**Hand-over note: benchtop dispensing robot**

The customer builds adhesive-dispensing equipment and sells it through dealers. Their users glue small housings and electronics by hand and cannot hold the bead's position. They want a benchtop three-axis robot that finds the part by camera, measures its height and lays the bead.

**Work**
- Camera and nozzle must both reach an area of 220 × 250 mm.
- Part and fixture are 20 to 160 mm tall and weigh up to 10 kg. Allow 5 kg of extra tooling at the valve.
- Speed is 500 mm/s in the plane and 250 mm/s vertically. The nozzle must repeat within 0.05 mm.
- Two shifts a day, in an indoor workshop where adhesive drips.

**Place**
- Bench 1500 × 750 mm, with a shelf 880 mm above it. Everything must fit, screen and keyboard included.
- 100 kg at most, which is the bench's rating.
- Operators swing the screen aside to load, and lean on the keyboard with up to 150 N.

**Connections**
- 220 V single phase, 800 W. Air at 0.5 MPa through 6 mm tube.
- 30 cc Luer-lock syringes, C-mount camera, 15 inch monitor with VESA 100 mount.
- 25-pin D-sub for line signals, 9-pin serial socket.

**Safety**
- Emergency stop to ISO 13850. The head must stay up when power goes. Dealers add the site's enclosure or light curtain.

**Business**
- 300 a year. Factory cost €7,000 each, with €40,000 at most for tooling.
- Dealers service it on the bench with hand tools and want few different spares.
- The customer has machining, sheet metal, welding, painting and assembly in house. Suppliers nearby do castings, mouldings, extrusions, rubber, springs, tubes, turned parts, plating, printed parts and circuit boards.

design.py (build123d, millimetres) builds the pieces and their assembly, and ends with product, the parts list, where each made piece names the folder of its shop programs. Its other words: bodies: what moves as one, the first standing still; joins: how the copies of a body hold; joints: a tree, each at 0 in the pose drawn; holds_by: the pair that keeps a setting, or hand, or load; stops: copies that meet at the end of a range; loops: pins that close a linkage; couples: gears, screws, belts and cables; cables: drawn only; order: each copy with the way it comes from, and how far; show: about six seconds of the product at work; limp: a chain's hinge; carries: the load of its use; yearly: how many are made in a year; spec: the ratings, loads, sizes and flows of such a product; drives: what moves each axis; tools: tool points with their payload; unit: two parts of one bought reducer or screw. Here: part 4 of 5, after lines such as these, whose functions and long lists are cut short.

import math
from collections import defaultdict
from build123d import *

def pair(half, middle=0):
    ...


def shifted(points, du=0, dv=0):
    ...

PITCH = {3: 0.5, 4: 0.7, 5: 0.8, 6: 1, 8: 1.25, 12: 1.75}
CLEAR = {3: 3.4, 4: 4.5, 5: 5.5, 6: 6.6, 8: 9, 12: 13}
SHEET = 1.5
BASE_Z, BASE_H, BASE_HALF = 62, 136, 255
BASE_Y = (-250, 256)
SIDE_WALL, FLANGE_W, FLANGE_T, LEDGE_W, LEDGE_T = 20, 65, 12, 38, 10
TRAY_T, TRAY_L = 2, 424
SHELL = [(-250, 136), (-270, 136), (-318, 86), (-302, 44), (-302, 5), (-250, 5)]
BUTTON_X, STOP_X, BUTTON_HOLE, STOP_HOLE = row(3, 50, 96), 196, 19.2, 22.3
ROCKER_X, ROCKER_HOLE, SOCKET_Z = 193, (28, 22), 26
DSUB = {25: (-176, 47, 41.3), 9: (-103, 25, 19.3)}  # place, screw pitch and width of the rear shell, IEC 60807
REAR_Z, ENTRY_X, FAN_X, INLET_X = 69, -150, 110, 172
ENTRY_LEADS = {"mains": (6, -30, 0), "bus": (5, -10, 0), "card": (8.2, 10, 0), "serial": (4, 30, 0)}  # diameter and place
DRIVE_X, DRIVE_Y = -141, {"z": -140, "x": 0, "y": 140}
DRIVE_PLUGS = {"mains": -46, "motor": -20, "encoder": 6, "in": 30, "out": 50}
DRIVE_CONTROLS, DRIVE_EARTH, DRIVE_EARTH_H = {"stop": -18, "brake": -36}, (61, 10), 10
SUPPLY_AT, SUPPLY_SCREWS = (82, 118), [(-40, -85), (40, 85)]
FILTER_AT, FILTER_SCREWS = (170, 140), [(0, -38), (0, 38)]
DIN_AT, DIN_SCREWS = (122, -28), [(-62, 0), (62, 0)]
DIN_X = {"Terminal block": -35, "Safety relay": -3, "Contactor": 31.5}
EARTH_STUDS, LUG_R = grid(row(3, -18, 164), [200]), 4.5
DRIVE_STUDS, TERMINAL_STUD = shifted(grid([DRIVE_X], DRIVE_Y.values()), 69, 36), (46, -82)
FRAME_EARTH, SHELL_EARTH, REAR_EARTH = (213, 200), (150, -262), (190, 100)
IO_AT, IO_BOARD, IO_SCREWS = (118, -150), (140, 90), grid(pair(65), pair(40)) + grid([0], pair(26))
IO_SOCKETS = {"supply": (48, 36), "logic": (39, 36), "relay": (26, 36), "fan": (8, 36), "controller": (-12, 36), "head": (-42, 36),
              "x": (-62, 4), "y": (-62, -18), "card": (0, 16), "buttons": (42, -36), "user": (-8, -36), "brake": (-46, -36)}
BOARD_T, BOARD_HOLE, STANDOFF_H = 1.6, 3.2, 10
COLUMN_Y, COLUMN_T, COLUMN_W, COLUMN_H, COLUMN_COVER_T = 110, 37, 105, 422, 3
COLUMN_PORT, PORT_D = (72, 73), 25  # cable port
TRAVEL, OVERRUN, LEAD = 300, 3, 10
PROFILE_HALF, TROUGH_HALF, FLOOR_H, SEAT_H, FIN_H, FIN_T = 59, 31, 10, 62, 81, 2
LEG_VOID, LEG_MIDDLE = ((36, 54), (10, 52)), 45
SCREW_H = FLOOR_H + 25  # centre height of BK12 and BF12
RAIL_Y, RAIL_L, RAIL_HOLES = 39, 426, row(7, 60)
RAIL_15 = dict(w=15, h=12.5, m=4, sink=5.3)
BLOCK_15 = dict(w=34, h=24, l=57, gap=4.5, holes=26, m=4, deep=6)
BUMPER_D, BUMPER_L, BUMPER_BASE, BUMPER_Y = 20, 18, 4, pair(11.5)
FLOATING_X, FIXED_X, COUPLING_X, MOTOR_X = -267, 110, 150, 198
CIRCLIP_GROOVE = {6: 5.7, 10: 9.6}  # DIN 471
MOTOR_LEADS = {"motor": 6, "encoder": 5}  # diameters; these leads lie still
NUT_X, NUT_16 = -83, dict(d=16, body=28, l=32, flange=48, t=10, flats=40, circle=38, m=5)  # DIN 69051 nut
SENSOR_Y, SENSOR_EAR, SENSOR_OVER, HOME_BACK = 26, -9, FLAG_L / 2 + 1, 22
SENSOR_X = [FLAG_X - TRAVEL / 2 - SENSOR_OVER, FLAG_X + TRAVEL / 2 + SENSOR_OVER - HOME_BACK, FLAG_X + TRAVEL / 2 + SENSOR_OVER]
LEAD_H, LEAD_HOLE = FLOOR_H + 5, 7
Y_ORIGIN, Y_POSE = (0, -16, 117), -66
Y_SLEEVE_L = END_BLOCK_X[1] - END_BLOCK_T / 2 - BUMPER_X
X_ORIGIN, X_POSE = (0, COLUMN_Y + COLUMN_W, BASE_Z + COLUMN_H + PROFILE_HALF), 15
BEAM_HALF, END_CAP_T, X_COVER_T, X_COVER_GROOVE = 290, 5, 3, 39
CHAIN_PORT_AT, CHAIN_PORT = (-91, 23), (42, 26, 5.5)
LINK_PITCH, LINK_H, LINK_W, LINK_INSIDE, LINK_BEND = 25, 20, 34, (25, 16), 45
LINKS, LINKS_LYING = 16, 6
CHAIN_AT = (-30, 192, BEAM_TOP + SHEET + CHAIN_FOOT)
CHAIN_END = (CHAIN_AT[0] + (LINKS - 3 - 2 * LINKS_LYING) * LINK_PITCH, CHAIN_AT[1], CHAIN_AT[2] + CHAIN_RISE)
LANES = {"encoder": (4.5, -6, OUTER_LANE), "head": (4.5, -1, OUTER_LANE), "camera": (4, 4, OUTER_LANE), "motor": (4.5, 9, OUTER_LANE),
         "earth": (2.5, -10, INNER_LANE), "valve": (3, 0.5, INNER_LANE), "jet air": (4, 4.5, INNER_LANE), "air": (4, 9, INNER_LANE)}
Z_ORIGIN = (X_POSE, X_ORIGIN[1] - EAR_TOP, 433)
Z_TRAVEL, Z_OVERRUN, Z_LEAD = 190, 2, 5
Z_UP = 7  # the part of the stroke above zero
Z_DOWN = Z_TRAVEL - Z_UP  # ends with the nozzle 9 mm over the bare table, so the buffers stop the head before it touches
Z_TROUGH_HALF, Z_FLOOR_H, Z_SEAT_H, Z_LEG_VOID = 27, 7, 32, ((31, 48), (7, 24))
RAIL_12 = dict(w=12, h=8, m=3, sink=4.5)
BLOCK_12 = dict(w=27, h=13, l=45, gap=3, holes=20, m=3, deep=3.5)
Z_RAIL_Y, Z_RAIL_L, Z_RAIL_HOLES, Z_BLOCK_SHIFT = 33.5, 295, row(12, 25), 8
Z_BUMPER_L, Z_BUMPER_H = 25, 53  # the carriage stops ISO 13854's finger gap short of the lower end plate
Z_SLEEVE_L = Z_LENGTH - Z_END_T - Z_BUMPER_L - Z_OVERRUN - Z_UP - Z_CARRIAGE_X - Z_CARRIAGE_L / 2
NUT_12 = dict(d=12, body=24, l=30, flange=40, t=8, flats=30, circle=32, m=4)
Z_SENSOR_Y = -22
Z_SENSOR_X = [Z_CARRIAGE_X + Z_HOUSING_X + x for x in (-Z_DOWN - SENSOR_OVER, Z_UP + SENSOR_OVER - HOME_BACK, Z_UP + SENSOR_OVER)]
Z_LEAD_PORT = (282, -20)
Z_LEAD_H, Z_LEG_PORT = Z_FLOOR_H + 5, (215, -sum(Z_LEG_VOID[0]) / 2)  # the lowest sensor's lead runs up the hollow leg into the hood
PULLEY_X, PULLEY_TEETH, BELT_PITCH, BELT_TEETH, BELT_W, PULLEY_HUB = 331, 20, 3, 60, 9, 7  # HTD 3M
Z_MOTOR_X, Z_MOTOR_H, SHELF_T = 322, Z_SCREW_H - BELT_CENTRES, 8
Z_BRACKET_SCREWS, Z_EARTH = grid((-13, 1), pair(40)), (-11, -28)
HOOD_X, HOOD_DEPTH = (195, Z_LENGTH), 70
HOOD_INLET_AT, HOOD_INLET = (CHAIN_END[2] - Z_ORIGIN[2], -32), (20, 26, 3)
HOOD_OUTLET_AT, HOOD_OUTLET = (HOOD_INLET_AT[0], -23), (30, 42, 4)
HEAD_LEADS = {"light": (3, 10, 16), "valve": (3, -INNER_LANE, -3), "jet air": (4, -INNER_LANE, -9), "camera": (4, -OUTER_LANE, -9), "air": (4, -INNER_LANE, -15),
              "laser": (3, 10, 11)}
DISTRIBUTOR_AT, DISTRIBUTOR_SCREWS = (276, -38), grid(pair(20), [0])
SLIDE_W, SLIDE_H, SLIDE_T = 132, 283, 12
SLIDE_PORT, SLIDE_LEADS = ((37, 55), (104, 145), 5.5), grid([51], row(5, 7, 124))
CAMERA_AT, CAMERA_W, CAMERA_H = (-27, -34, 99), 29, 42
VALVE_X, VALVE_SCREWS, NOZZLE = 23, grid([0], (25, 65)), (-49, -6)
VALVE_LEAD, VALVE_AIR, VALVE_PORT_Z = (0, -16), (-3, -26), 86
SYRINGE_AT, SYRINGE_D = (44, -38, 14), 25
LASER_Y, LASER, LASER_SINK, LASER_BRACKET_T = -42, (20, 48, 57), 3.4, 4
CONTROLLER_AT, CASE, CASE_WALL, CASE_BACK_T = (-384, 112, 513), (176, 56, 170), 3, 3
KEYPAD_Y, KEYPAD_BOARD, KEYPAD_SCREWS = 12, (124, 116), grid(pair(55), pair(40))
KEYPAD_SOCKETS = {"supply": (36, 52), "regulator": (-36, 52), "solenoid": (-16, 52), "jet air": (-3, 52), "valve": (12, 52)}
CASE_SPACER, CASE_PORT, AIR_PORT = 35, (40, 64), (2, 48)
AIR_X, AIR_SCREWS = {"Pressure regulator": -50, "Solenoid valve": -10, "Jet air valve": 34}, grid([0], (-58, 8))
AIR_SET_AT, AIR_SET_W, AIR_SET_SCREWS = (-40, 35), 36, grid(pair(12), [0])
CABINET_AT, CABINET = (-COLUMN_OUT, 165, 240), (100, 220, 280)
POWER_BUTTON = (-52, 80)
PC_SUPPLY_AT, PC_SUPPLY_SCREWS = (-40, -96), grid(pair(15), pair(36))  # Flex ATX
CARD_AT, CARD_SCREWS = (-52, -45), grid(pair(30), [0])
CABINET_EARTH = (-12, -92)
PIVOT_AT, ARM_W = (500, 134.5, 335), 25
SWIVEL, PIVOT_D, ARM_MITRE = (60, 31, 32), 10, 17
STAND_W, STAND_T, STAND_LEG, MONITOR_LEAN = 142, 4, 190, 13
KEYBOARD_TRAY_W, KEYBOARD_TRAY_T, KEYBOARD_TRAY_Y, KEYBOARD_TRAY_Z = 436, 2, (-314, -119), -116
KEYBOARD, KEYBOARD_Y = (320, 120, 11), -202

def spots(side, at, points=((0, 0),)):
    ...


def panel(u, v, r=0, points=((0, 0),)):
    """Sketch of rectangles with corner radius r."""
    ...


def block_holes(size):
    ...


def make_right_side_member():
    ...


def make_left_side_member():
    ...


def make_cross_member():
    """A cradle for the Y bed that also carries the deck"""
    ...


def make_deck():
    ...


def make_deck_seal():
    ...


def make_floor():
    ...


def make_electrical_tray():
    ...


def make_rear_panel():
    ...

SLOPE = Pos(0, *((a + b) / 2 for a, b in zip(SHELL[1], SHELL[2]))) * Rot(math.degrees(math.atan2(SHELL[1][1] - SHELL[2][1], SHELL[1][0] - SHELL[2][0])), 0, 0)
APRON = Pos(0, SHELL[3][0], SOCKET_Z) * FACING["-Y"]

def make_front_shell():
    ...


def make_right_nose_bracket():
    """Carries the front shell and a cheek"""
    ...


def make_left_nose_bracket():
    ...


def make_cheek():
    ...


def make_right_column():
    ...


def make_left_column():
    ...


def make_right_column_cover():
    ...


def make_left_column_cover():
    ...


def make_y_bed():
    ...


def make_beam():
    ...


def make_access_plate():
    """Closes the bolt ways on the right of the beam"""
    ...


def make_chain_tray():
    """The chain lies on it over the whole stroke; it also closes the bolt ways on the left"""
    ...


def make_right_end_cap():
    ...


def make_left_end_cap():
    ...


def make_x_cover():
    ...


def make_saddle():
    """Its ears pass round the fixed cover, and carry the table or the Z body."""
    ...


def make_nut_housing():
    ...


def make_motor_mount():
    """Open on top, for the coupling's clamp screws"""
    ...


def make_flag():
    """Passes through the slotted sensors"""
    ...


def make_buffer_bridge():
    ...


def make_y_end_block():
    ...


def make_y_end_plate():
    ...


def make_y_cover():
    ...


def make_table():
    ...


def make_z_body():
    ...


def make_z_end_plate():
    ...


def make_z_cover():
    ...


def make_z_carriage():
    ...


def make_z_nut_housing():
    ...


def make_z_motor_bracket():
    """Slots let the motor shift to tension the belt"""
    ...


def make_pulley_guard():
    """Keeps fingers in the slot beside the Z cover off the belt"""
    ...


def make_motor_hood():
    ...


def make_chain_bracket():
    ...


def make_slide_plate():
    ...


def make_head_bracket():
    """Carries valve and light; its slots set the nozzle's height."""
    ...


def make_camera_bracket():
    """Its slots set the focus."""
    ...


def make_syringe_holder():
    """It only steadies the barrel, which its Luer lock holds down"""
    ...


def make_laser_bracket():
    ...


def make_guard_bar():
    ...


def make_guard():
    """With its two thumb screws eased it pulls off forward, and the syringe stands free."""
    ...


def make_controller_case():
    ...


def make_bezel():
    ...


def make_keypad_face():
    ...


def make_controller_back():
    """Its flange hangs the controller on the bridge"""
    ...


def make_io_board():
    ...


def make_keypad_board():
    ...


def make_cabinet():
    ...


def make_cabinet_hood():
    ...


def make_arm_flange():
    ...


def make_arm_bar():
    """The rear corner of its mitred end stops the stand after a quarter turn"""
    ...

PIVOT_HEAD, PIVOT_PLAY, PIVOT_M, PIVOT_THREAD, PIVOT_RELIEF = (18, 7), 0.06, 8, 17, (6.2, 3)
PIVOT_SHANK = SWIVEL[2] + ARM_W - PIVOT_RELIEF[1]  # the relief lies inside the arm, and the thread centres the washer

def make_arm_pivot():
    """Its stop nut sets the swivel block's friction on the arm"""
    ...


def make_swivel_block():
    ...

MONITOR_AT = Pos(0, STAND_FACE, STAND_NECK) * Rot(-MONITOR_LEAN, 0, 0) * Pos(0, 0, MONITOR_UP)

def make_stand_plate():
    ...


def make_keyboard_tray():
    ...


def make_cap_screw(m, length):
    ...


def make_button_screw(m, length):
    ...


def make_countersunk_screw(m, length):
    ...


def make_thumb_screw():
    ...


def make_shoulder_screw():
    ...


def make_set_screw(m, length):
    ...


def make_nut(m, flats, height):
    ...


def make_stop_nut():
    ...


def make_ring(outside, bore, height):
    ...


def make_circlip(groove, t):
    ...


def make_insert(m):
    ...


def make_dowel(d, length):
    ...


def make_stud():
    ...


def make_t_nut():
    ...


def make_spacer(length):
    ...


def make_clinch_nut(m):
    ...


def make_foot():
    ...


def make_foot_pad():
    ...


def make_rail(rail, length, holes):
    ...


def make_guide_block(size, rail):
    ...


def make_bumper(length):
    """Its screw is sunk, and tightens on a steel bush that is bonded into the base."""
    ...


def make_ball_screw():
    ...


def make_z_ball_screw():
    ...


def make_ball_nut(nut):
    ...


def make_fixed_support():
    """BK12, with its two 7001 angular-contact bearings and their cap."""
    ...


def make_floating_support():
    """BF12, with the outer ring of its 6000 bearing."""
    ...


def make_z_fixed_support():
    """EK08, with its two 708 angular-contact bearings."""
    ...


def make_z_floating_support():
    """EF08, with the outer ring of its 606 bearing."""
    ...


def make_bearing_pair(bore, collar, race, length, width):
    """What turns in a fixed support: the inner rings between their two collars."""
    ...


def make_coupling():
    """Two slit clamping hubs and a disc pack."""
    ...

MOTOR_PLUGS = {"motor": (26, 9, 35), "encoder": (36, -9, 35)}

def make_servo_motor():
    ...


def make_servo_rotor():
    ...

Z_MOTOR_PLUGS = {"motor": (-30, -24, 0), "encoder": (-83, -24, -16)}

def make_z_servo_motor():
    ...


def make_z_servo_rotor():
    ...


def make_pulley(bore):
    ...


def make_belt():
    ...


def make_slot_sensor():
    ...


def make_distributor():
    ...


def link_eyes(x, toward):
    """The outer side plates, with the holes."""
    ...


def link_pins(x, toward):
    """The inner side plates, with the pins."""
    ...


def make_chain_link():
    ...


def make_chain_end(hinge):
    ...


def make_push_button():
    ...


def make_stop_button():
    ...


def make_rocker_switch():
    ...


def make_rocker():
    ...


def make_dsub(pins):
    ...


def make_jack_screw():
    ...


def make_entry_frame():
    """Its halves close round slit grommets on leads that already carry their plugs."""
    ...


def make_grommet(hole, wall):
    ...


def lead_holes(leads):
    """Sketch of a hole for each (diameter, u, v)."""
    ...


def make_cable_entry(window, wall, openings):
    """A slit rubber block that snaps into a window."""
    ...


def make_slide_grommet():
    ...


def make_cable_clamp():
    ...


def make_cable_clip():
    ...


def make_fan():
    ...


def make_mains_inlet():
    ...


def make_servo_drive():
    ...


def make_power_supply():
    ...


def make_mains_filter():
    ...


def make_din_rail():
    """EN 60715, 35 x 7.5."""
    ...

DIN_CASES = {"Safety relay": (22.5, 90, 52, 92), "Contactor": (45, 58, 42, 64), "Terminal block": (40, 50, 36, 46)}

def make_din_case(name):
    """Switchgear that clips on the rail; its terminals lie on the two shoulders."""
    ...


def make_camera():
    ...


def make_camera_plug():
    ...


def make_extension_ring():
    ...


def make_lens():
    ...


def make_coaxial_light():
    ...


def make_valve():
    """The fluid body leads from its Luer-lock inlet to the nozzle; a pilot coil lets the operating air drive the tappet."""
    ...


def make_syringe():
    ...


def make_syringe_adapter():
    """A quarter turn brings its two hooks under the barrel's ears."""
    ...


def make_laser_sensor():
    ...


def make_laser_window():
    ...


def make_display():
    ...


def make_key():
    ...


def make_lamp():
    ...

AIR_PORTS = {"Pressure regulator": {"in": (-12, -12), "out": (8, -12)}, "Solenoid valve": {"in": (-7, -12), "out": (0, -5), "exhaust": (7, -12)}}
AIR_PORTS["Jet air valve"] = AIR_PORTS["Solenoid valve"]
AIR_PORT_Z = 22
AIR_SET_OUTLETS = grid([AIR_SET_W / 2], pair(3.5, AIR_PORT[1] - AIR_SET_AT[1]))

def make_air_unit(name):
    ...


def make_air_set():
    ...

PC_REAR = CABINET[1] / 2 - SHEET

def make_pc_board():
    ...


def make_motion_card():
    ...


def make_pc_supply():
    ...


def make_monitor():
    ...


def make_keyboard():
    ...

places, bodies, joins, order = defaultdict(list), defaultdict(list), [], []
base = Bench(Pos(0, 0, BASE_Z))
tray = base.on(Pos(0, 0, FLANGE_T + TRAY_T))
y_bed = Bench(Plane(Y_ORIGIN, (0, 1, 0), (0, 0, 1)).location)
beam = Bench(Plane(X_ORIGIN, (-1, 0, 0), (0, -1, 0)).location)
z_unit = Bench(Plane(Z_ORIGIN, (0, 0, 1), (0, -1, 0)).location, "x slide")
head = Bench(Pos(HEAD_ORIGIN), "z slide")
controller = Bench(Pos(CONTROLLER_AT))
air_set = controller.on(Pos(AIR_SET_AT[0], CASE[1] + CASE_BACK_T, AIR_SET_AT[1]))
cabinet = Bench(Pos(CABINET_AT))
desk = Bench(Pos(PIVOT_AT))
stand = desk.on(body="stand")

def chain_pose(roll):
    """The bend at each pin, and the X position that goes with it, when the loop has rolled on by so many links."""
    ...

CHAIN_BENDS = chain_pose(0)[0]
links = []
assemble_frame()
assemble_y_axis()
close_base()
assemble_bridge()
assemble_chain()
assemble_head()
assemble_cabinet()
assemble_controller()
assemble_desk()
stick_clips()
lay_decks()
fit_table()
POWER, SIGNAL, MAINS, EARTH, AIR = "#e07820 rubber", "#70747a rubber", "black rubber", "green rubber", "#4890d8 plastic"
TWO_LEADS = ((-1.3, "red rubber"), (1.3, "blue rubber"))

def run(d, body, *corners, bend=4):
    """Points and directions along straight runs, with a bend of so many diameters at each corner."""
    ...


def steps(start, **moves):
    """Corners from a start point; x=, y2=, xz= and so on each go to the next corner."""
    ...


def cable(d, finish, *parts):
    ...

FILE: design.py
def wire(d, finish, start, body="frame", **moves):
    cable(d, finish, run(d, body, *steps(start, **moves)))


def socket(name, shift=0):
    x, y = IO_SOCKETS[name]
    return tray.point(IO_AT[0] + x + shift, IO_AT[1] + y, STANDOFF_H - TRAY_T + BOARD_T)


def drive_plug(axis, plug):
    return tray.point(DRIVE_X - 67, DRIVE_Y[axis] + DRIVE_PLUGS[plug], 24)


def drive_control(axis, plug):
    return tray.point(DRIVE_X + 61, DRIVE_Y[axis] + DRIVE_CONTROLS[plug], 20)


def entry(name):
    """A lead's diameter, and where it passes the rear panel."""
    d, x, z = ENTRY_LEADS[name]
    return d, ENTRY_X + x, BASE_Z + REAR_Z + z


def terminal(piece, x, side):
    _, length, shoulder, _ = DIN_CASES[piece]
    return tray.point(DIN_AT[0] + DIN_X[piece] + x, DIN_AT[1] + side * (length / 2 - 6), shoulder)


def over(d, finish, start, end, height):
    """A lead that arches from one upright terminal to another."""
    wire(d, finish, start, z=height, xy=end[:2], z2=end[2])


def wire_supply():
    inlet, rocker = base.point(INLET_X, BASE_Y[1] + SHEET - 26, REAR_Z), base.on(APRON)
    filter_in, filter_out = (tray.point(FILTER_AT[0] + 12, FILTER_AT[1] + y, 30) for y in (22, -22))
    supply_in, supply_out = (tray.point(SUPPLY_AT[0] + x, SUPPLY_AT[1] - 73, 16) for x in (0, 34))
    wire(6, MAINS, inlet, y=195, xyz=(192, 150, 165), y2=-170, yz=(-212, 101), y3=-248, xyz2=rocker.point(ROCKER_X, 4, -24))
    wire(6, MAINS, rocker.point(ROCKER_X - 9, 4, -24), yz=(-248, 101), y=-212, yz2=(-170, 150), xy=filter_in[:2], z=filter_in[2])
    end = terminal("Terminal block", 14, 1)
    wire(6, MAINS, filter_out, z=140, xy=(end[0], 70), y=end[1], z2=end[2])
    over(6, MAINS, terminal("Terminal block", -5, 1), supply_in, 132)
    over(6, MAINS, terminal("Terminal block", 5, 1), terminal("Contactor", 0, 1), 174)
    d, x, z = entry("mains")
    pc = cabinet.point(PC_SUPPLY_AT[0], PC_REAR, PC_SUPPLY_AT[1] - 17)
    end = tray.point(DIN_AT[0] + DIN_X["Terminal block"] - 20, DIN_AT[1] + 20, 20)
    wire(d, MAINS, end, x=-40, xz=(-84, 122), x2=x, y1=195, yz=(225, z), y=312, x3=pc[0], y2=pc[1])
    for k, axis in enumerate(DRIVE_Y):
        plug, lane = drive_plug(axis, "mains"), -102 + 7 * k
        wire(6, MAINS, terminal("Contactor", 12 - 12 * k, -1), z=138, y=lane, z2=96, x=-46, xz=(-97, 152), x1=-120, xy=(plug[0] - 20, plug[1]), z3=plug[2], x2=plug[0])
        plug = drive_control(axis, "stop")
        relay = tray.point(DIN_AT[0] + DIN_X["Safety relay"], DIN_AT[1] + DIN_CASES["Safety relay"][1] / 2, 8 + 5 * k)
        wire(4, SIGNAL, relay, y=32, x=-6 * k, y2=plug[1], x2=-40, xz=(-64, plug[2]), x3=plug[0])
    over(4, POWER, supply_out, socket("supply"), 180)
    over(3, POWER, socket("logic"), terminal("Safety relay", 0, -1), 166)
    over(4, SIGNAL, socket("relay"), terminal("Safety relay", 6, -1), 156)
    for x, finish in TWO_LEADS:
        over(1.8, finish, terminal("Safety relay", 2 * x + 5, 1), terminal("Contactor", -2 * x - 14, 1), 144 - x)  # coil
        over(1.8, SIGNAL, terminal("Safety relay", 2 * x - 5, 1), terminal("Contactor", -2 * x + 14, 1), 152 - x)  # mirror contact
        wire(1.5, finish, socket("fan", x), z=183, xy=(FAN_X + 26 + x, 150), yz=(205, 146), y=BASE_Y[1] - 15)
    stop, brake = terminal("Safety relay", -6, -1), socket("brake")
    wire(4, SIGNAL, base.on(SLOPE).point(STOP_X, 0, -36), xyz=(186, -250, 150), xyz2=(176, -215, 162), xy=stop[:2], z=stop[2])
    wire(3, SIGNAL, drive_control("z", "brake"), x=-40, xyz=(*brake[:2], 104), z=brake[2])


def wire_earth():
    (inlet, frame), (rear, shell) = ([tray.point(x + side * LUG_R, y, 1) for side in (-1, 1)] for x, y in EARTH_STUDS[:2])
    wire(3, EARTH, base.point(inlet[0], BASE_Y[1] + SHEET - 26, REAR_Z - 10), y=inlet[1], z=inlet[2])
    over(3, EARTH, frame, base.point(FRAME_EARTH[0], FRAME_EARTH[1] + LUG_R, FLANGE_T + 1), 94)
    wire(3, EARTH, rear, z=BASE_Z + REAR_EARTH[1], x=REAR_EARTH[0] - LUG_R, y=BASE_Y[1] - 1)
    stud = base.point(SHELL_EARTH[0], SHELL_EARTH[1] + LUG_R, SHELL[-1][1] + SHEET + 1)
    wire(3, EARTH, shell, z=100, xy=(212, 180), y=-190, xy2=(stud[0], -208), y2=stud[1], z2=stud[2])
    for (x, y), drive in zip(DRIVE_STUDS, DRIVE_Y.values()):
        over(3, EARTH, tray.point(x, y - LUG_R, 1), tray.point(DRIVE_X + DRIVE_EARTH[0] + LUG_R, drive + DRIVE_EARTH[1], DRIVE_EARTH_H + 1), 100)
    wire(3, EARTH, tray.point(TERMINAL_STUD[0], TERMINAL_STUD[1] + LUG_R, 1), z=89, y=DIN_AT[1], x=DIN_AT[0] + DIN_X["Terminal block"] - 20)


def wire_cabinet():
    def lead(d, finish, start, **moves):
        cable(d, finish, run(d, "frame", *(cabinet.point(*corner) for corner in steps(start, **moves))))

    board, (x, z) = -STANDOFF_H - BOARD_T, PC_SUPPLY_AT
    lead(6, POWER, (x, PC_REAR - 150, z + 22), y=-61, z=0, x=board)
    lead(3, EARTH, (x + 20, 60, CABINET_EARTH[1] + LUG_R), xy=(CABINET_EARTH[0], 72), y=PC_REAR - 1)
    for shift, finish in TWO_LEADS:
        lead(1.5, finish, (POWER_BUTTON[0], 26 - CABINET[1] / 2, POWER_BUTTON[1] + shift), y=-60, x=board)

def wire_signals():
    for k, x in enumerate(BUTTON_X):
        end = socket("buttons", 7.5 * (k - 1))
        wire(3, SIGNAL, base.on(SLOPE).point(x + 6, 0, -22), x=max(x + 20, 78), y=-212, xy=end[:2], z=end[2])
    end = socket("user")
    wire(6, SIGNAL, base.on(APRON).point(DSUB[25][0], 0, -10), y=-256, xz=(end[0], 106), y2=end[1], z=end[2])
    d, x, z = entry("serial")
    wire(d, SIGNAL, cabinet.point(-30, PC_REAR, 0), y=340, xz=(-240, z), x=x, y1=245, yz1=(205, 162), y2=-180,
         xyz=(DSUB[9][0], -274, 130), z=BASE_Z + SOCKET_Z, y3=SHELL[3][0] + 10)
    (d, x, z), end = entry("card"), socket("card")
    wire(d, SIGNAL, cabinet.point(CARD_AT[0] - 10, PC_REAR, CARD_AT[1]), y=331, xz=(-240, z), x=x, y1=245, yz=(205, 162), y2=end[1],
         xz2=(-68, 111), x2=end[0], z=end[2])
    (d, x, z), end = entry("bus"), drive_plug("y", "out")
    wire(d, SIGNAL, cabinet.point(CARD_AT[0] + 10, PC_REAR, CARD_AT[1]), y=322, xz=(-240, z), x=x, y2=end[1], x2=end[0] - 19, z=end[2], x3=end[0])
    for a, b in ("yx", "xz"):
        wire(4, SIGNAL, drive_plug(a, "in"), xz=(drive_plug(a, "in")[0] - 17, 88), y=drive_plug(b, "out")[1], xyz=drive_plug(b, "out"))
    for k, (plug, (x, y, z)) in enumerate(MOTOR_PLUGS.items()):
        end = drive_plug("y", plug)
        wire(MOTOR_LEADS[plug], (POWER, SIGNAL)[k], y_bed.point(MOTOR_X + x - 4, y + 7, SCREW_H + z - 2.3), x=-22, xy=(-42, 211 + 5.5 * k), x2=-54,
             xy2=(-88 - 6 * k, 203 + 5 * k), z=144 + 6 * k, xy3=(end[0] - 19, end[1]), z2=end[2], x3=end[0])
    for k, x in enumerate(SENSOR_X):
        end, port = socket("y"), y_bed.point(SENSOR_X[1] + 2.2 * (k - 1), LEG_MIDDLE, LEAD_H)
        inside = [y_bed.point(x, SENSOR_Y + 4.5, LEAD_H)] + ([y_bed.point(x, LEG_MIDDLE, LEAD_H), port] if k != 1 else [])
        cable(2, SIGNAL, run(2, "frame", *inside, *steps((-67, *port[1:]), z=108, x=0, y=end[1] + 4 * (k - 1), x2=end[0], z2=end[2])))


def up_the_column(corners, lane, duct):
    """From the base through the left column's port, to a place (x, y) in its duct."""
    turn = math.radians(60 * lane)
    y, z = COLUMN_Y + COLUMN_PORT[0] + 7.5 * math.cos(turn) * (lane < 6), BASE_Z + COLUMN_PORT[1] + 7.5 * math.sin(turn) * (lane < 6)
    return [*corners, (-170 - 5 * lane, y, z), (duct[0], y, z), (*duct, 300)]


def from_drive(axis, plug, height):
    start = drive_plug(axis, plug)
    return steps(start, x=start[0] - 19, z=height, xy=(start[0] + 25, start[1] + 40))


def from_board(name, y):
    return steps(socket(name), z=110, xy=(-20, y), x=-56, xz=(-90, 134), x2=-130)


def hood_lane(name):
    """Where a lead of the chain turns into the hood."""
    _, across, inward = LANES[name]
    return X_POSE - HOOD_INLET_AT[1] + across, CHAIN_END[1] + across, CHAIN_END[2] - inward


def through_chain(name, finish, corners, in_hood, *beyond):
    """Along the beam's upper leg, up through the chain port and the clamp, and along its lane of the chain."""
    d, across, inward = LANES[name]
    y, low = CHAIN_AT[1] + across, 586.5 - inward
    fixed = steps((corners[-1][0], y, low), x=10.5 - CHAIN_PORT_AT[0] + inward, z=631 + inward, x2=70, xz=(38, CHAIN_AT[2] + inward), x3=CHAIN_AT[0] + 5)
    lane = [[link.body, link.point(LINK_PITCH / 2, across, -inward), link.way("+X")] for link in links]
    moving = [(CHAIN_END[0] + 8, y, CHAIN_END[2] - inward), *in_hood]
    cable(d, finish, run(d, "frame", *corners[:-1], *fixed), lane, run(d, "x slide", *moving, bend=3), *beyond)


def to_head(name, start, *corners):
    """Out of the hood, down into the slack loop beside the Z body, and up again through the slide plate."""
    lane, (d, up, forward) = list(HEAD_LEADS).index(name), HEAD_LEADS[name]
    x, (_, y, z) = 82 + 5 * lane, z_unit.point(HOOD_OUTLET_AT[0] + up, 0, HOOD_OUTLET_AT[1] + forward)
    port = [(u, 19.5 + 4.1 * lane, w) for u, w in SLIDE_LEADS[lane:lane + 1]]
    rise = [head.point(*corner) for corner in (*port, *corners)]
    return [start, *steps((start[0], y, z), x=x, y=86, z=620)], run(d, "z slide", *steps((x, 86, 505), z=466 + 4 * lane, xy=rise[0][:2]), *rise, bend=3)


def from_slide(name, **moves):
    x, z = SLIDE_LEADS[list(HEAD_LEADS).index(name)]
    return steps((x, 0, z), **moves)[1:]


def wire_bridge():
    for k, (plug, (x, y, z)) in enumerate(MOTOR_PLUGS.items()):
        d, end, duct = MOTOR_LEADS[plug], beam.point(MOTOR_X + x, y, SCREW_H + z), (-286.5 + 6 * k, 175)
        rise = up_the_column(from_drive("x", plug, 138), 3 + k, duct)
        cable(d, (POWER, SIGNAL)[k], run(d, "frame", *rise, *steps((*duct, end[2]), xy=(-275, end[1]), x=end[0])))
    for k, x in enumerate(SENSOR_X):
        end, duct = beam.point(x, SENSOR_Y + 4.5, LEAD_H), (-281 - 2.5 * k, 180)
        rise = up_the_column(from_board("x", -150 + 3 * k), 6, duct)
        cable(2, SIGNAL, run(2, "frame", *rise, *steps((*duct, 500 + 2.2 * k), xy=end[:2], z=end[2])))

    motor, encoder = (z_unit.point(Z_MOTOR_X + x, y, Z_MOTOR_H + z) for x, y, z in Z_MOTOR_PLUGS.values())
    box, lug = z_unit.point(DISTRIBUTOR_AT[0] - 15, DISTRIBUTOR_AT[1], -9), z_unit.point(Z_MOTOR_X + Z_EARTH[0] - LUG_R, Z_EARTH[1], -SHELF_T - 1)
    stud = tray.point(EARTH_STUDS[2][0] - LUG_R, EARTH_STUDS[2][1], 1)
    for name, finish, corners, lane, duct, moves in (
            ("motor", POWER, from_drive("z", "motor", 146), 2, (-286.5, 185), dict(y=150, xyz=(*motor[:2], 712), z=motor[2])),
            ("encoder", SIGNAL, from_drive("z", "encoder", 140), 5, (-280.5, 185), dict(y=166, yz=(158, encoder[2]), y2=encoder[1])),
            ("head", SIGNAL, from_board("head", -112), 0, (-286.5, 192), dict(y=140, xy=(box[0] - 3, box[1]), z=box[2])),
            ("earth", EARTH, steps(stud, z=111, x=-64, xz=(-84, 135)), 6, (-284, 197), dict(y=159, z=712, xy=(45.5, 143), y2=120, z2=lug[2], y3=lug[1]))):
        through_chain(name, finish, [*up_the_column(corners, lane, duct), (*duct, 580)], steps(hood_lane(name), **moves))
    camera = steps(cabinet.point(-30, PC_REAR, 105), y=300, x=-270, y2=221, z=591, x2=-318, y3=193, x3=-285, xy=(-260, 196))
    through_chain("camera", "white rubber", camera, *to_head("camera", hood_lane("camera"), *from_slide("camera", y=-9, xy=(-5, -6), z=195, xy2=CAMERA_AT[:2], z2=177)))

    laser = SLIDE_W / 2 + LASER_BRACKET_T + LASER[0] / 2
    for name, corners in (("light", from_slide("light", y=-9, xy=(5, -14), z=36)), ("laser", steps((laser, 22, 88), y=-24, z=68))):
        d, _, forward = HEAD_LEADS[name]
        in_hood, beyond = to_head(name, (box[0] + 1, Z_ORIGIN[1] - HOOD_OUTLET_AT[1] - forward, box[2]), *corners)
        cable(d, MAINS, run(d, "x slide", *in_hood, bend=3), beyond)
    for shift, finish in TWO_LEADS:  # the brake
        wire(1.5, finish, (box[0], box[1] + 5, box[2] + 6 + shift), "x slide", y=126, x=X_POSE + 19.5)
    up_the_leg = steps((Z_SENSOR_X[0], Z_SENSOR_Y - 4.5, Z_LEAD_H), y=Z_LEG_PORT[1], x=Z_LEG_PORT[0], z=-8, xy=(235, -20), x2=270, y2=DISTRIBUTOR_AT[1] + 9)
    cable(2, SIGNAL, run(2, "x slide", *(z_unit.point(*c) for c in up_the_leg)))
    for k, x in enumerate(Z_SENSOR_X[1:], 1):
        y, port = Z_SENSOR_Y - 3.7, Z_LEAD_PORT[0] + 2.5 - 2.5 * k
        corners = [(x + 3, y, Z_FLOOR_H + 9), (x + 9, y, Z_FLOOR_H + 14), (port, y + 3 * (k == 2), Z_FLOOR_H + 14), (port, Z_LEAD_PORT[1] + 2, -8), (port, DISTRIBUTOR_AT[1] + 9, -8)]
        cable(2, SIGNAL, run(2, "x slide", *(z_unit.point(*c) for c in corners)))


def wire_controller():
    def keypad(name):
        return controller.point(KEYPAD_SOCKETS[name][0], KEYPAD_Y + BOARD_T, KEYPAD_SOCKETS[name][1])

    def port(piece, name):
        x, y = AIR_PORTS[piece][name]
        return controller.point(AIR_X[piece] + x, CASE[1] + y, AIR_PORT_Z)

    def grommet(x, z):
        return [controller.point(CASE_PORT[0] + x, y, CASE_PORT[1] + z) for y in (CASE[1] - 14, CASE[1] + 22)]

    supply = up_the_column(from_board("controller", -70), 1, (-280.5, 192))
    cable(4, SIGNAL, run(4, "frame", *supply, (-280.5, 197, 579), (-305, 190, 583), *grommet(4, -4)[::-1], keypad("supply")))
    through_chain("valve", MAINS, [keypad("valve"), *grommet(-4, -4), (-310, 187, 587), (-285, 187, 587), (-260, 192, 583)],
                  *to_head("valve", hood_lane("valve"), *from_slide("valve", y=-9, xy=shifted([VALVE_LEAD], VALVE_X)[0], z=VALVE_PORT_Z)))
    for name, piece in (("regulator", "Pressure regulator"), ("solenoid", "Solenoid valve"), ("jet air", "Jet air valve")):
        start, end = keypad(name), controller.point(AIR_X[piece], CASE[1] - 22, 14)
        for x, finish in TWO_LEADS + ((-3.9, SIGNAL), (3.9, SIGNAL)) * (name == "regulator"):
            wire(1.5, finish, (start[0] + x, *start[1:]), y=end[1], xz=(end[0] + x, end[2]))

    for outlet, piece in zip(AIR_SET_OUTLETS, ("Jet air valve", "Pressure regulator")):
        end = port(piece, "in")
        wire(4, AIR, air_set.point(AIR_SET_W / 2 + 6, *outlet), x=CONTROLLER_AT[0] + AIR_PORT[0], y=end[1], x2=end[0], z=end[2])
    outlet = port("Solenoid valve", "out")
    over(4, AIR, port("Pressure regulator", "out"), port("Solenoid valve", "in"), outlet[2] + 15)
    through_chain("air", AIR, [outlet, (*outlet[:2], 581), *grommet(-4, 4), (-310, 196, 588), (-285, 196, 588), (-220, 201, 583)],
                  *to_head("air", hood_lane("air"), *from_slide("air", y=-6, yz=(-14, 156), xy=SYRINGE_AT[:2], z=128)))
    outlet = port("Jet air valve", "out")
    through_chain("jet air", AIR, [outlet, (*outlet[:2], 543), (*grommet(4, 4)[0][:2], 560), *grommet(4, 4), (-310, 196, 584), (-285, 196, 584), (-240, 196, 583)],
                  *to_head("jet air", hood_lane("jet air"), *from_slide("jet air", y=-7, xy=(34, -9), xy2=shifted([VALVE_AIR], VALVE_X)[0], z=VALVE_PORT_Z)))


def wire_desk():
    """Keyboard, monitor supply and video leads: behind the base, up the right column, along the arm and close round its pivot."""
    for k, d in enumerate((3, 3, 5)):
        arm = steps(cabinet.point(-30, PC_REAR, 30 + 22 * k), y=298 + 5 * k, xz=(-250, 170 + 6 * k), xy=(-80, 263), x=282 - 7 * k, y2=221, z=316 + 6 * k, x2=314, y3=152)
        if k:
            end, x = stand.on(MONITOR_AT).point(-90, 0, -25 - 20 * k), 510 - 7 * k
            cable(d, MAINS, run(d, "frame", *arm, *steps((x - 22, *arm[-1][1:]), y=184, z=384, xyz=(x, 150, 405))),
                  run(d, "stand", *steps((x, 148, 420), z=end[2], x=end[0], y=end[1])))
        else:
            end = stand.point(STAND_W / 2 + 8, KEYBOARD_Y + KEYBOARD[1] / 2, KEYBOARD_TRAY_Z + 5)
            cable(d, MAINS, run(d, "frame", *arm, *steps((496, *arm[-1][1:]), z=296)),
                  run(d, "stand", *steps((500, 146, 278), z=260, xyz=(end[0], 100, 245), yz=(45, end[2]), y=end[1])))


wire_supply()
wire_earth()
wire_cabinet()
wire_desk()
wire_signals()
wire_bridge()
wire_controller()


def copies(piece, shape):
    return [at * shape for at in places[piece]]


if __name__ == "__main__":
    assembly = Compound(children=[
        *copies("Right side member", make_right_side_member()),  # Right side member
        *copies("Earth lug", make_ring(9, 4.3, 1)),  # Earth lug
        *copies("Button screw M4x8", make_button_screw(4, 8)),  # Button screw M4x8
        *copies("Cross member", make_cross_member()),  # Cross member
        *copies("Left side member", make_left_side_member()),  # Left side member
        *copies("Cap screw M6x16", make_cap_screw(6, 16)),  # Cap screw M6x16
        *copies("Dowel 6x14", make_dowel(6, 14)),  # Dowel 6x14
        *copies("Dowel 4x20", make_dowel(4, 20)),  # Dowel 4x20
        *copies("T-nut M8", make_t_nut()),  # T-nut M8
        *copies("Electrical tray", make_electrical_tray()),  # Electrical tray
        *copies("Standoff M3x10", make_ring(4.2, 3, STANDOFF_H)),  # Standoff M3x10
        *copies("Clinch nut M4", make_clinch_nut(4)),  # Clinch nut M4
        *copies("Stud M4x10", make_stud()),  # Stud M4x10
        *copies("Nut M4", make_nut(4, 7, 3.2)),  # Nut M4
        *copies("Button screw M4x10", make_button_screw(4, 10)),  # Button screw M4x10
        *copies("Servo drive", make_servo_drive()),  # Servo drive
        *copies("Power supply", make_power_supply()),  # Power supply
        *copies("Mains filter", make_mains_filter()),  # Mains filter
        *copies("DIN rail", make_din_rail()),  # DIN rail
        *copies("Button screw M4x6", make_button_screw(4, 6)),  # Button screw M4x6
        *copies("Contactor", make_din_case("Contactor")),  # Contactor
        *copies("Safety relay", make_din_case("Safety relay")),  # Safety relay
        *copies("Terminal block", make_din_case("Terminal block")),  # Terminal block
        *copies("IO board", make_io_board()),  # IO board
        *copies("Button screw M3x6", make_button_screw(3, 6)),  # Button screw M3x6
        *copies("Y bed", make_y_bed()),  # Y bed
        *copies("Rail 15", make_rail(RAIL_15, RAIL_L, RAIL_HOLES)),  # Rail 15
        *copies("Cap screw M4x16", make_cap_screw(4, 16)),  # Cap screw M4x16
        *copies("Slot sensor", make_slot_sensor()),  # Slot sensor
        *copies("Button screw M3x8", make_button_screw(3, 8)),  # Button screw M3x8
        *copies("Ball screw 1610", make_ball_screw()),  # Ball screw 1610
        *copies("Ball nut 1610", make_ball_nut(NUT_16)),  # Ball nut 1610
        *copies("Nut housing", make_nut_housing()),  # Nut housing
        *copies("Cap screw M5x20", make_cap_screw(5, 20)),  # Cap screw M5x20
        *copies("Flag", make_flag()),  # Flag
        *copies("Fixed support", make_fixed_support()),  # Fixed support
        *copies("Fixed bearing pair", make_bearing_pair(12, 19, 24, 30, 16)),  # Fixed bearing pair
        *copies("Bearing nut M12", make_nut(12, 19, 8)),  # Bearing nut M12
        *copies("Disc coupling", make_coupling()),  # Disc coupling
        *copies("Floating support", make_floating_support()),  # Floating support
        *copies("Floating bearing", make_ring(17, 10, 8)),  # Floating bearing
        *copies("Circlip 10", make_circlip(CIRCLIP_GROOVE[10], 1)),  # Circlip 10
        *copies("Cap screw M6x40", make_cap_screw(6, 40)),  # Cap screw M6x40
        *copies("Motor mount", make_motor_mount()),  # Motor mount
        *copies("Button screw M5x12", make_button_screw(5, 12)),  # Button screw M5x12
        *copies("Servo motor 200 W", make_servo_motor()),  # Servo motor 200 W
        *copies("Servo rotor 200 W", make_servo_rotor()),  # Servo rotor 200 W
        *copies("Cap screw M5x16", make_cap_screw(5, 16)),  # Cap screw M5x16
        *copies("Guide block 15", make_guide_block(BLOCK_15, RAIL_15)),  # Guide block 15
        *copies("Saddle", make_saddle()),  # Saddle
        *copies("Cap screw M4x12", make_cap_screw(4, 12)),  # Cap screw M4x12
        *copies("Dowel 4x12", make_dowel(4, 12)),  # Dowel 4x12
        *copies("Bumper", make_bumper(BUMPER_L)),  # Bumper
        *copies("Buffer bridge", make_buffer_bridge()),  # Buffer bridge
        *copies("Y buffer sleeve", make_ring(BUMPER_D, CLEAR[5], Y_SLEEVE_L)),  # Y buffer sleeve
        *copies("Cap screw M5x12", make_cap_screw(5, 12)),  # Cap screw M5x12
        *copies("Cap screw M5x45", make_cap_screw(5, 45)),  # Cap screw M5x45
        *copies("Cap screw M4x20", make_cap_screw(4, 20)),  # Cap screw M4x20
        *copies("Button screw M5x20", make_button_screw(5, 20)),  # Button screw M5x20
        *copies("Cap screw M6x35", make_cap_screw(6, 35)),  # Cap screw M6x35
        *copies("Deck", make_deck()),  # Deck
        *copies("Deck seal", make_deck_seal()),  # Deck seal
        *copies("Countersunk screw M6x20", make_countersunk_screw(6, 20)),  # Countersunk screw M6x20
        *copies("Y end block", make_y_end_block()),  # Y end block
        *copies("Cap screw M4x30", make_cap_screw(4, 30)),  # Cap screw M4x30
        *copies("Y end plate", make_y_end_plate()),  # Y end plate
        *copies("Y cover", make_y_cover()),  # Y cover
        *copies("Table", make_table()),  # Table
        *copies("Cap screw M6x25", make_cap_screw(6, 25)),  # Cap screw M6x25
        *copies("Floor", make_floor()),  # Floor
        *copies("Levelling foot", make_foot()),  # Levelling foot
        *copies("Foot pad", make_foot_pad()),  # Foot pad
        *copies("Lock nut M12", make_nut(12, 18, 6)),  # Lock nut M12
        *copies("Right nose bracket", make_right_nose_bracket()),  # Right nose bracket
        *copies("Left nose bracket", make_left_nose_bracket()),  # Left nose bracket
        *copies("Front shell", make_front_shell()),  # Front shell
        *copies("Red button", make_push_button()),  # Red button
        *copies("Green button", make_push_button()),  # Green button
        *copies("Yellow button", make_push_button()),  # Yellow button
        *copies("Panel nut M19", make_nut(19, 22, 3)),  # Panel nut M19
        *copies("Emergency stop button", make_stop_button()),  # Emergency stop button
        *copies("Panel nut M22", make_nut(22, 26, 4)),  # Panel nut M22
        *copies("Mains switch", make_rocker_switch()),  # Mains switch
        *copies("Mains switch rocker", make_rocker()),  # Mains switch rocker
        *copies("D-sub socket 25", make_dsub(25)),  # D-sub socket 25
        *copies("Jack screw", make_jack_screw()),  # Jack screw
        *copies("Nut M3", make_nut(3, 5.5, 2.4)),  # Nut M3
        *copies("D-sub socket 9", make_dsub(9)),  # D-sub socket 9
        *copies("Cheek", make_cheek()),  # Cheek
        *copies("Rear panel", make_rear_panel()),  # Rear panel
        *copies("Cable entry frame", make_entry_frame()),  # Cable entry frame
        *copies("Cap screw M4x25", make_cap_screw(4, 25)),  # Cap screw M4x25
        *copies("Fan", make_fan()),  # Fan
        *copies("Mains inlet", make_mains_inlet()),  # Mains inlet
        *copies("Left column", make_left_column()),  # Left column
        *copies("Cap screw M8x25", make_cap_screw(8, 25)),  # Cap screw M8x25
        *copies("Left column cover", make_left_column_cover()),  # Left column cover
        *copies("Countersunk screw M3x8", make_countersunk_screw(3, 8)),  # Countersunk screw M3x8
        *copies("Right column", make_right_column()),  # Right column
        *copies("Right column cover", make_right_column_cover()),  # Right column cover
        *copies("Beam", make_beam()),  # Beam
        *copies("Cap screw M8x20", make_cap_screw(8, 20)),  # Cap screw M8x20
        *copies("Left end cap", make_left_end_cap()),  # Left end cap
        *copies("Countersunk screw M4x12", make_countersunk_screw(4, 12)),  # Countersunk screw M4x12
        *copies("Right end cap", make_right_end_cap()),  # Right end cap
        *copies("Access plate", make_access_plate()),  # Access plate
        *copies("Chain tray", make_chain_tray()),  # Chain tray
        *copies("Chain port grommet", make_cable_entry(CHAIN_PORT, PROFILE_HALF - LEG_VOID[0][1], panel(39, 23, 4))),  # Chain port grommet
        *copies("Beam grommet", make_grommet(22, END_CAP_T)),  # Beam grommet
        *copies("X cover", make_x_cover()),  # X cover
        *copies("Fixed chain end", make_chain_end(link_pins)),  # Fixed chain end
        *copies("Cable clamp", make_cable_clamp()),  # Cable clamp
        *copies("Z body", make_z_body()),  # Z body
        *copies("Z grommet", make_grommet(10, Z_FLOOR_H)),  # Z grommet
        *copies("Rail 12", make_rail(RAIL_12, Z_RAIL_L, Z_RAIL_HOLES)),  # Rail 12
        *copies("Cap screw M3x10", make_cap_screw(3, 10)),  # Cap screw M3x10
        *copies("Ball screw 1205", make_z_ball_screw()),  # Ball screw 1205
        *copies("Ball nut 1205", make_ball_nut(NUT_12)),  # Ball nut 1205
        *copies("Z nut housing", make_z_nut_housing()),  # Z nut housing
        *copies("Z fixed support", make_z_fixed_support()),  # Z fixed support
        *copies("Z fixed bearing pair", make_bearing_pair(8, 13, 17, 23, 14)),  # Z fixed bearing pair
        *copies("Bearing nut M8", make_nut(8, 14, 6.5)),  # Bearing nut M8
        *copies("Pulley bore 6", make_pulley(6)),  # Pulley bore 6
        *copies("Set screw M3x4", make_set_screw(3, 4)),  # Set screw M3x4
        *copies("Z floating support", make_z_floating_support()),  # Z floating support
        *copies("Z floating bearing", make_ring(12.5, 6, 6)),  # Z floating bearing
        *copies("Circlip 6", make_circlip(CIRCLIP_GROOVE[6], 0.7)),  # Circlip 6
        *copies("Cap screw M6x20", make_cap_screw(6, 20)),  # Cap screw M6x20
        *copies("Z motor bracket", make_z_motor_bracket()),  # Z motor bracket
        *copies("Servo motor 100 W", make_z_servo_motor()),  # Servo motor 100 W
        *copies("Servo rotor 100 W", make_z_servo_rotor()),  # Servo rotor 100 W
        *copies("Cap screw M4x14", make_cap_screw(4, 14)),  # Cap screw M4x14
        *copies("Pulley bore 8", make_pulley(8)),  # Pulley bore 8
        *copies("Timing belt", make_belt()),  # Timing belt
        *copies("Guide block 12", make_guide_block(BLOCK_12, RAIL_12)),  # Guide block 12
        *copies("Z carriage", make_z_carriage()),  # Z carriage
        *copies("Cap screw M3x12", make_cap_screw(3, 12)),  # Cap screw M3x12
        *copies("Z bumper", make_bumper(Z_BUMPER_L)),  # Z bumper
        *copies("Z buffer sleeve", make_ring(BUMPER_D, CLEAR[5], Z_SLEEVE_L)),  # Z buffer sleeve
        *copies("Cap screw M5x35", make_cap_screw(5, 35)),  # Cap screw M5x35
        *copies("Washer M4", make_ring(9, 4.3, 0.8)),  # Washer M4
        *copies("Pulley guard", make_pulley_guard()),  # Pulley guard
        *copies("Z end plate", make_z_end_plate()),  # Z end plate
        *copies("Z cover", make_z_cover()),  # Z cover
        *copies("Distributor", make_distributor()),  # Distributor
        *copies("Hood post", make_spacer(HOOD_DEPTH)),  # Hood post
        *copies("Motor hood", make_motor_hood()),  # Motor hood
        *copies("Hood inlet grommet", make_cable_entry(HOOD_INLET, SHEET, lead_holes((d, -inward, across) for d, across, inward in LANES.values()))),  # Hood inlet grommet
        *copies("Hood outlet grommet", make_cable_entry(HOOD_OUTLET, SHEET, lead_holes(HEAD_LEADS.values()))),  # Hood outlet grommet
        *copies("Chain bracket", make_chain_bracket()),  # Chain bracket
        *copies("Moving chain end", make_chain_end(link_eyes)),  # Moving chain end
        *copies("Chain link", make_chain_link()),  # Chain link
        *copies("Slide plate", make_slide_plate()),  # Slide plate
        *copies("Slide grommet", make_slide_grommet()),  # Slide grommet
        *copies("Guard bar", make_guard_bar()),  # Guard bar
        *copies("Cap screw M3x16", make_cap_screw(3, 16)),  # Cap screw M3x16
        *copies("Head bracket", make_head_bracket()),  # Head bracket
        *copies("Coaxial light", make_coaxial_light()),  # Coaxial light
        *copies("Dispense valve", make_valve()),  # Dispense valve
        *copies("Cap screw M4x10", make_cap_screw(4, 10)),  # Cap screw M4x10
        *copies("Camera", make_camera()),  # Camera
        *copies("Extension ring", make_extension_ring()),  # Extension ring
        *copies("Lens", make_lens()),  # Lens
        *copies("Camera plug", make_camera_plug()),  # Camera plug
        *copies("Camera bracket", make_camera_bracket()),  # Camera bracket
        *copies("Syringe holder", make_syringe_holder()),  # Syringe holder
        *copies("Syringe", make_syringe()),  # Syringe
        *copies("Syringe adapter", make_syringe_adapter()),  # Syringe adapter
        *copies("Shoulder screw", make_shoulder_screw()),  # Shoulder screw
        *copies("Thumb screw", make_thumb_screw()),  # Thumb screw
        *copies("Guard", make_guard()),  # Guard
        *copies("Laser bracket", make_laser_bracket()),  # Laser bracket
        *copies("Height sensor", make_laser_sensor()),  # Height sensor
        *copies("Height sensor window", make_laser_window()),  # Height sensor window
        *copies("Cap screw M3x20", make_cap_screw(3, 20)),  # Cap screw M3x20
        *copies("Cabinet", make_cabinet()),  # Cabinet
        *copies("Button screw M6x16", make_button_screw(6, 16)),  # Button screw M6x16
        *copies("Clinch nut M3", make_clinch_nut(3)),  # Clinch nut M3
        *copies("Industrial PC", make_pc_board()),  # Industrial PC
        *copies("Motion card", make_motion_card()),  # Motion card
        *copies("PC supply", make_pc_supply()),  # PC supply
        *copies("Cabinet hood", make_cabinet_hood()),  # Cabinet hood
        *copies("Controller case", make_controller_case()),  # Controller case

        *copies("Insert M4", make_insert(4)),  # Insert M4
        *copies("Insert M3", make_insert(3)),  # Insert M3
        *copies("Case post", make_spacer(CASE_SPACER)),  # Case post
        *copies("Keypad board", make_keypad_board()),  # Keypad board
        *copies("Display", make_display()),  # Display
        *copies("Key", make_key()),  # Key
        *copies("Lamp", make_lamp()),  # Lamp
        *copies("Keypad face", make_keypad_face()),  # Keypad face
        *copies("Bezel", make_bezel()),  # Bezel
        *copies("Countersunk screw M3x10", make_countersunk_screw(3, 10)),  # Countersunk screw M3x10
        *copies("Controller back", make_controller_back()),  # Controller back
        *copies("Pressure regulator", make_air_unit("Pressure regulator")),  # Pressure regulator
        *copies("Solenoid valve", make_air_unit("Solenoid valve")),  # Solenoid valve
        *copies("Jet air valve", make_air_unit("Jet air valve")),  # Jet air valve
        *copies("Grommet", make_grommet(22, CASE_BACK_T)),  # Grommet
        *copies("Cap screw M5x8", make_cap_screw(5, 8)),  # Cap screw M5x8
        *copies("Air filter regulator", make_air_set()),  # Air filter regulator
        *copies("Cap screw M3x40", make_cap_screw(3, 40)),  # Cap screw M3x40
        *copies("Arm flange", make_arm_flange()),  # Arm flange
        *copies("Arm bar", make_arm_bar()),  # Arm bar
        *copies("Dowel 6x20", make_dowel(6, 20)),  # Dowel 6x20
        *copies("Button screw M6x25", make_button_screw(6, 25)),  # Button screw M6x25
        *copies("Swivel block", make_swivel_block()),  # Swivel block
        *copies("Arm pivot", make_arm_pivot()),  # Arm pivot
        *copies("Washer M8", make_ring(16, 8.4, 1.6)),  # Washer M8
        *copies("Stop nut M8", make_stop_nut()),  # Stop nut M8
        *copies("Stand plate", make_stand_plate()),  # Stand plate
        *copies("Monitor", make_monitor()),  # Monitor
        *copies("Keyboard tray", make_keyboard_tray()),  # Keyboard tray
        *copies("Keyboard", make_keyboard()),  # Keyboard
        *copies("Cable clip", make_cable_clip()),  # Cable clip
    ])


# ======== The product
EXTRUDED, MILLED, ALU_SHEET = "aluminium 6063-T6", "aluminium 6061-T6", "aluminium 5052-H32"
STEEL_SHEET, STEEL_PLATE = "steel DC01", "structural steel S355"
WHITE, GREY, SATIN = "#f4f4f6 paint", "#c8c8cc paint", "#e8e8ec aluminium"
STANDARDS = {"Cap": "ISO4762", "Button": "ISO7380", "Countersunk": "ISO10642", "Set": "ISO4026"}
SERVO_200 = "AC servo motor 220 V 200 W, 60 mm frame, 0.64 N m, 3000 rpm, with 17-bit encoder"
SERVO_100 = "AC servo motor 220 V 100 W, 40 mm frame, 0.32 N m, 3000 rpm, with 17-bit encoder and 24 V brake"
SCREW_16, SCREW_12 = "ball screw 16 x 10 with preloaded nut and machined ends", "ball screw 12 x 5 with preloaded nut and machined ends"
BK12, BF12 = "bearing unit BK12 with two angular-contact ball bearings", "bearing unit BF12 with a sealed ball bearing"
EK08, EF08 = "bearing unit EK08 with two angular-contact ball bearings", "bearing unit EF08 with a sealed ball bearing"
FOOT, ROCKER, LASER_SENSOR = "levelling foot 60 x M12 with rubber pad", "two-pole rocker switch 250 V 16 A", "laser height sensor 24 V 1 W"
C_MOUNT = 25.4 / 32


def made(folder, material, finish, **more):
    return {"folder": folder, "material": material, "finish": finish, **more}


def bought(name, material, finish, grams, threads=None):
    return {"bought": name, "material": material, "finish": finish, "grams": grams, **({"threads": threads} if threads else {})}


def standard_screw(name):
    kind, _, size = name.split()
    return {"bought": f"{STANDARDS[kind]} {size}", "finish": "stainless steel" if kind == "Countersunk" or size == "M3x6" else "blackened steel"}


def thread(male, d, side, at, depth, points=((0, 0),), pitch=None):
    return [{"male": male, "d": d, "pitch": pitch or PITCH[d], "from": list(spot.position), "to": list((spot * Pos(0, 0, -depth)).position)} for spot in spots(side, at, points)]


def hub_threads(bore):
    return [hole for side in ("+Z", "+Y") for hole in thread(False, 3, side, 8.5, 8.5 - bore / 2, [(PULLEY_HUB / 2, 0)])]


def servo(axis, watts, copy, torques, lead, efficiency):
    """Thrust and speed at the slide from the motor's torques, at 3000 rpm."""
    rated, peak = (round(2000 * math.pi * torque * efficiency / lead) for torque in torques)
    return {"joint": axis, "by": [f"Servo motor {watts} W-{copy}", f"Servo rotor {watts} W-{copy}"], "rated": rated, "peak": peak, "speed": 50 * lead, "brake": axis == "z"}


def sweep(start, end):
    """X runs from one place of the chain's loop to another, a quarter of a link at a time."""
    step = 1 if end > start else -1
    poses = [chain_pose(k / 4) for k in range(4 * start + step, 4 * end + step, step)]
    return [{"move": {"x": x, **{f"chain {k + 1}": bends[k] - CHAIN_BENDS[k] for k in range(LINKS)}}, "seconds": 0.06, "steady": True} for bends, x in poses]


# From buffer to buffer; a limit sensor trips 1 mm beyond each end of the working stroke.
RANGES = {"y": pair(TRAVEL / 2 + OVERRUN, -Y_POSE), "x": pair(TRAVEL / 2 + OVERRUN, -X_POSE), "z": (-Z_DOWN - Z_OVERRUN, Z_UP + Z_OVERRUN)}
# The stand cannot swing in over the table: its plate meets the arm's front, and after a quarter turn outward the arm's end.
SWIVEL_RANGE = (-round(math.degrees((SWIVEL[1] - ARM_W) / STAND_W), 1), 90)

product = {
    "name": "Benchtop three-axis vision dispensing robot",
    "yearly": 300,
    "pieces": {
        "Right side member": made("right_side_member", EXTRUDED, SATIN),
        "Left side member": made("left_side_member", EXTRUDED, SATIN),
        "Y bed": made("y_bed", EXTRUDED, SATIN),
        "Beam": made("beam", EXTRUDED, SATIN),
        "X cover": made("x_cover", EXTRUDED, SATIN),
        "Z body": made("z_body", EXTRUDED, SATIN),
        "Cross member": made("cross_member", MILLED, "aluminium"),
        "Right nose bracket": made("right_nose_bracket", MILLED, "aluminium"),
        "Left nose bracket": made("left_nose_bracket", MILLED, "aluminium"),
        "Saddle": made("saddle", MILLED, "aluminium"),
        "Nut housing": made("nut_housing", MILLED, "aluminium"),
        "Motor mount": made("motor_mount", MILLED, "aluminium"),
        "Buffer bridge": made("buffer_bridge", MILLED, "aluminium"),
        "Z nut housing": made("z_nut_housing", MILLED, "aluminium"),
        "Z motor bracket": made("z_motor_bracket", MILLED, "aluminium"),
        "Head bracket": made("head_bracket", MILLED, "aluminium"),
        "Camera bracket": made("camera_bracket", MILLED, "aluminium"),
        "Syringe holder": made("syringe_holder", MILLED, "aluminium"),
        "Bezel": made("bezel", MILLED, "aluminium"),
        "Swivel block": made("swivel_block", MILLED, "aluminium"),
        "Right end cap": made("right_end_cap", MILLED, SATIN),
        "Left end cap": made("left_end_cap", MILLED, SATIN),
        "Z end plate": made("z_end_plate", MILLED, SATIN),
        "Z carriage": made("z_carriage", MILLED, SATIN),
        "Slide plate": made("slide_plate", MILLED, SATIN),
        "Table": made("table", MILLED, "#b4b4b2 aluminium"),
        "Y end plate": made("y_end_plate", ALU_SHEET, "#505050 aluminium"),
        "Y end block": made("y_end_block", MILLED, "#3c3c3c aluminium"),
        "Guard bar": made("guard_bar", MILLED, "#3c3c3c aluminium"),
        "Deck": made("deck", MILLED, WHITE),
        "Right column": made("right_column", MILLED, WHITE),
        "Left column": made("left_column", MILLED, WHITE),
        "Right column cover": made("right_column_cover", ALU_SHEET, WHITE),
        "Left column cover": made("left_column_cover", ALU_SHEET, WHITE),
        "Keypad face": made("keypad_face", ALU_SHEET, WHITE),
        "Z cover": made("z_cover", ALU_SHEET, SATIN),
        "Laser bracket": made("laser_bracket", ALU_SHEET, SATIN),
        "Access plate": made("access_plate", ALU_SHEET, SATIN),
        "Cheek": made("cheek", ALU_SHEET, "#a8a8a6 aluminium"),
        "Floor": made("floor", "galvanised steel DX51D", "zinc steel"),
        "Electrical tray": made("electrical_tray", "galvanised steel DX51D", "zinc steel"),
        "Rear panel": made("rear_panel", STEEL_SHEET, WHITE),
        "Front shell": made("front_shell", STEEL_SHEET, WHITE),
        "Cabinet": made("cabinet", STEEL_SHEET, WHITE),
        "Cabinet hood": made("cabinet_hood", STEEL_SHEET, WHITE),
        "Controller back": made("controller_back", STEEL_PLATE, WHITE),
        "Keyboard tray": made("keyboard_tray", STEEL_PLATE, WHITE),
        "Motor hood": made("motor_hood", STEEL_SHEET, "#3a3a3a paint"),
        "Chain bracket": made("chain_bracket", STEEL_SHEET, "#3a3a3a paint"),
        "Stand plate": made("stand_plate", STEEL_PLATE, GREY),
        "Arm flange": made("arm_flange", STEEL_PLATE, GREY),
        "Arm bar": made("arm_bar", STEEL_PLATE, GREY),
        "Y cover": made("y_cover", "stainless steel 304", "stainless steel"),
        "Flag": made("flag", "stainless steel 304", "stainless steel"),
        "Arm pivot": made("arm_pivot", "free-cutting steel 11SMnPb30", "zinc steel", threads=thread(True, PIVOT_M, "-Z", -PIVOT_SHANK - PIVOT_THREAD, PIVOT_THREAD - PIVOT_RELIEF[1])),
        "Guard": made("guard", "PC", "clear smoked grey"),
        "Controller case": made("controller_case", "ABS", "#e4e4e6 plastic"),
        "IO board": made("io_board", "FR4", "green plastic"),
        "Keypad board": made("keypad_board", "FR4", "green plastic"),
        "Pulley guard": made("pulley_guard", STEEL_SHEET, "#3a3a3a paint"),
        "Chain tray": made("chain_tray", ALU_SHEET, SATIN),
        "Levelling foot": bought(FOOT, "steel", "chrome", 260, thread(True, 12, "+Z", 94, 52)),
        "Foot pad": bought(FOOT, "rubber", "#f07818 rubber", 30),
        "Lock nut M12": {"bought": "ISO4035 M12"},
        "Dowel 6x14": {"bought": "ISO2338 6x14"},
        "Dowel 4x12": {"bought": "ISO2338 4x12"},
        "Dowel 4x20": {"bought": "ISO2338 4x20"},
        "Dowel 6x20": {"bought": "ISO2338 6x20"},
        "T-nut M8": bought("T-slot nut M8 for slot 8", "steel", "zinc steel", 14, thread(False, 8, "+Z", -2, 7.6)),
        "Standoff M3x10": {"bought": "STANDOFF M3x10"},
        "Stud M4x10": {"bought": "STUD M4x10"},
        "Nut M4": {"bought": "ISO4032 M4"},
        "Stop nut M8": {"bought": "ISO7040 M8"},
        "Washer M8": {"bought": "ISO7089 M8"},
        "Washer M4": {"bought": "ISO7089 M4"},
        "Insert M3": {"bought": "INSERT M3x4"},
        "Insert M4": {"bought": "INSERT M4x6"},
        "Nut M3": {"bought": "ISO4032 M3"},
        "Clinch nut M3": {"bought": "CLINCH M3"},
        "Clinch nut M4": {"bought": "CLINCH M4"},
        "Case post": bought("hexagon spacer M4 x 35, male and female", "steel", "zinc steel", 11, thread(True, 4, "+Z", 0, 6) + thread(False, 4, "+Z", CASE_SPACER, 10)),
        "Hood post": bought("hexagon spacer M4 x 70, male and female", "steel", "zinc steel", 22, thread(True, 4, "+Z", 0, 6) + thread(False, 4, "+Z", HOOD_DEPTH, 10)),
        "Jack screw": bought("D-sub jack screw M3 x 6", "brass", "nickel", 1, thread(True, 3, "+Z", 0, 6)),
        "Thumb screw": bought("knurled thumb screw M3 x 8", "stainless steel 304", "stainless steel", 2, thread(True, 3, "+Z", 0, 8)),
        "Shoulder screw": bought("shoulder screw M3, shoulder 4 x 2.5", "stainless steel 304", "stainless steel", 1, thread(True, 3, "+Z", 0, 6)),
        "Rail 15": bought("profile rail EGR15U x 426, hardened and ground", "bearing steel 100Cr6", "steel", 530),
        "Guide block 15": bought("ball guide block EGH15CA with wipers", "bearing steel 100Cr6", "steel", 150, thread(False, 4, "+Z", BLOCK_15["h"], BLOCK_15["deep"], block_holes(BLOCK_15))),
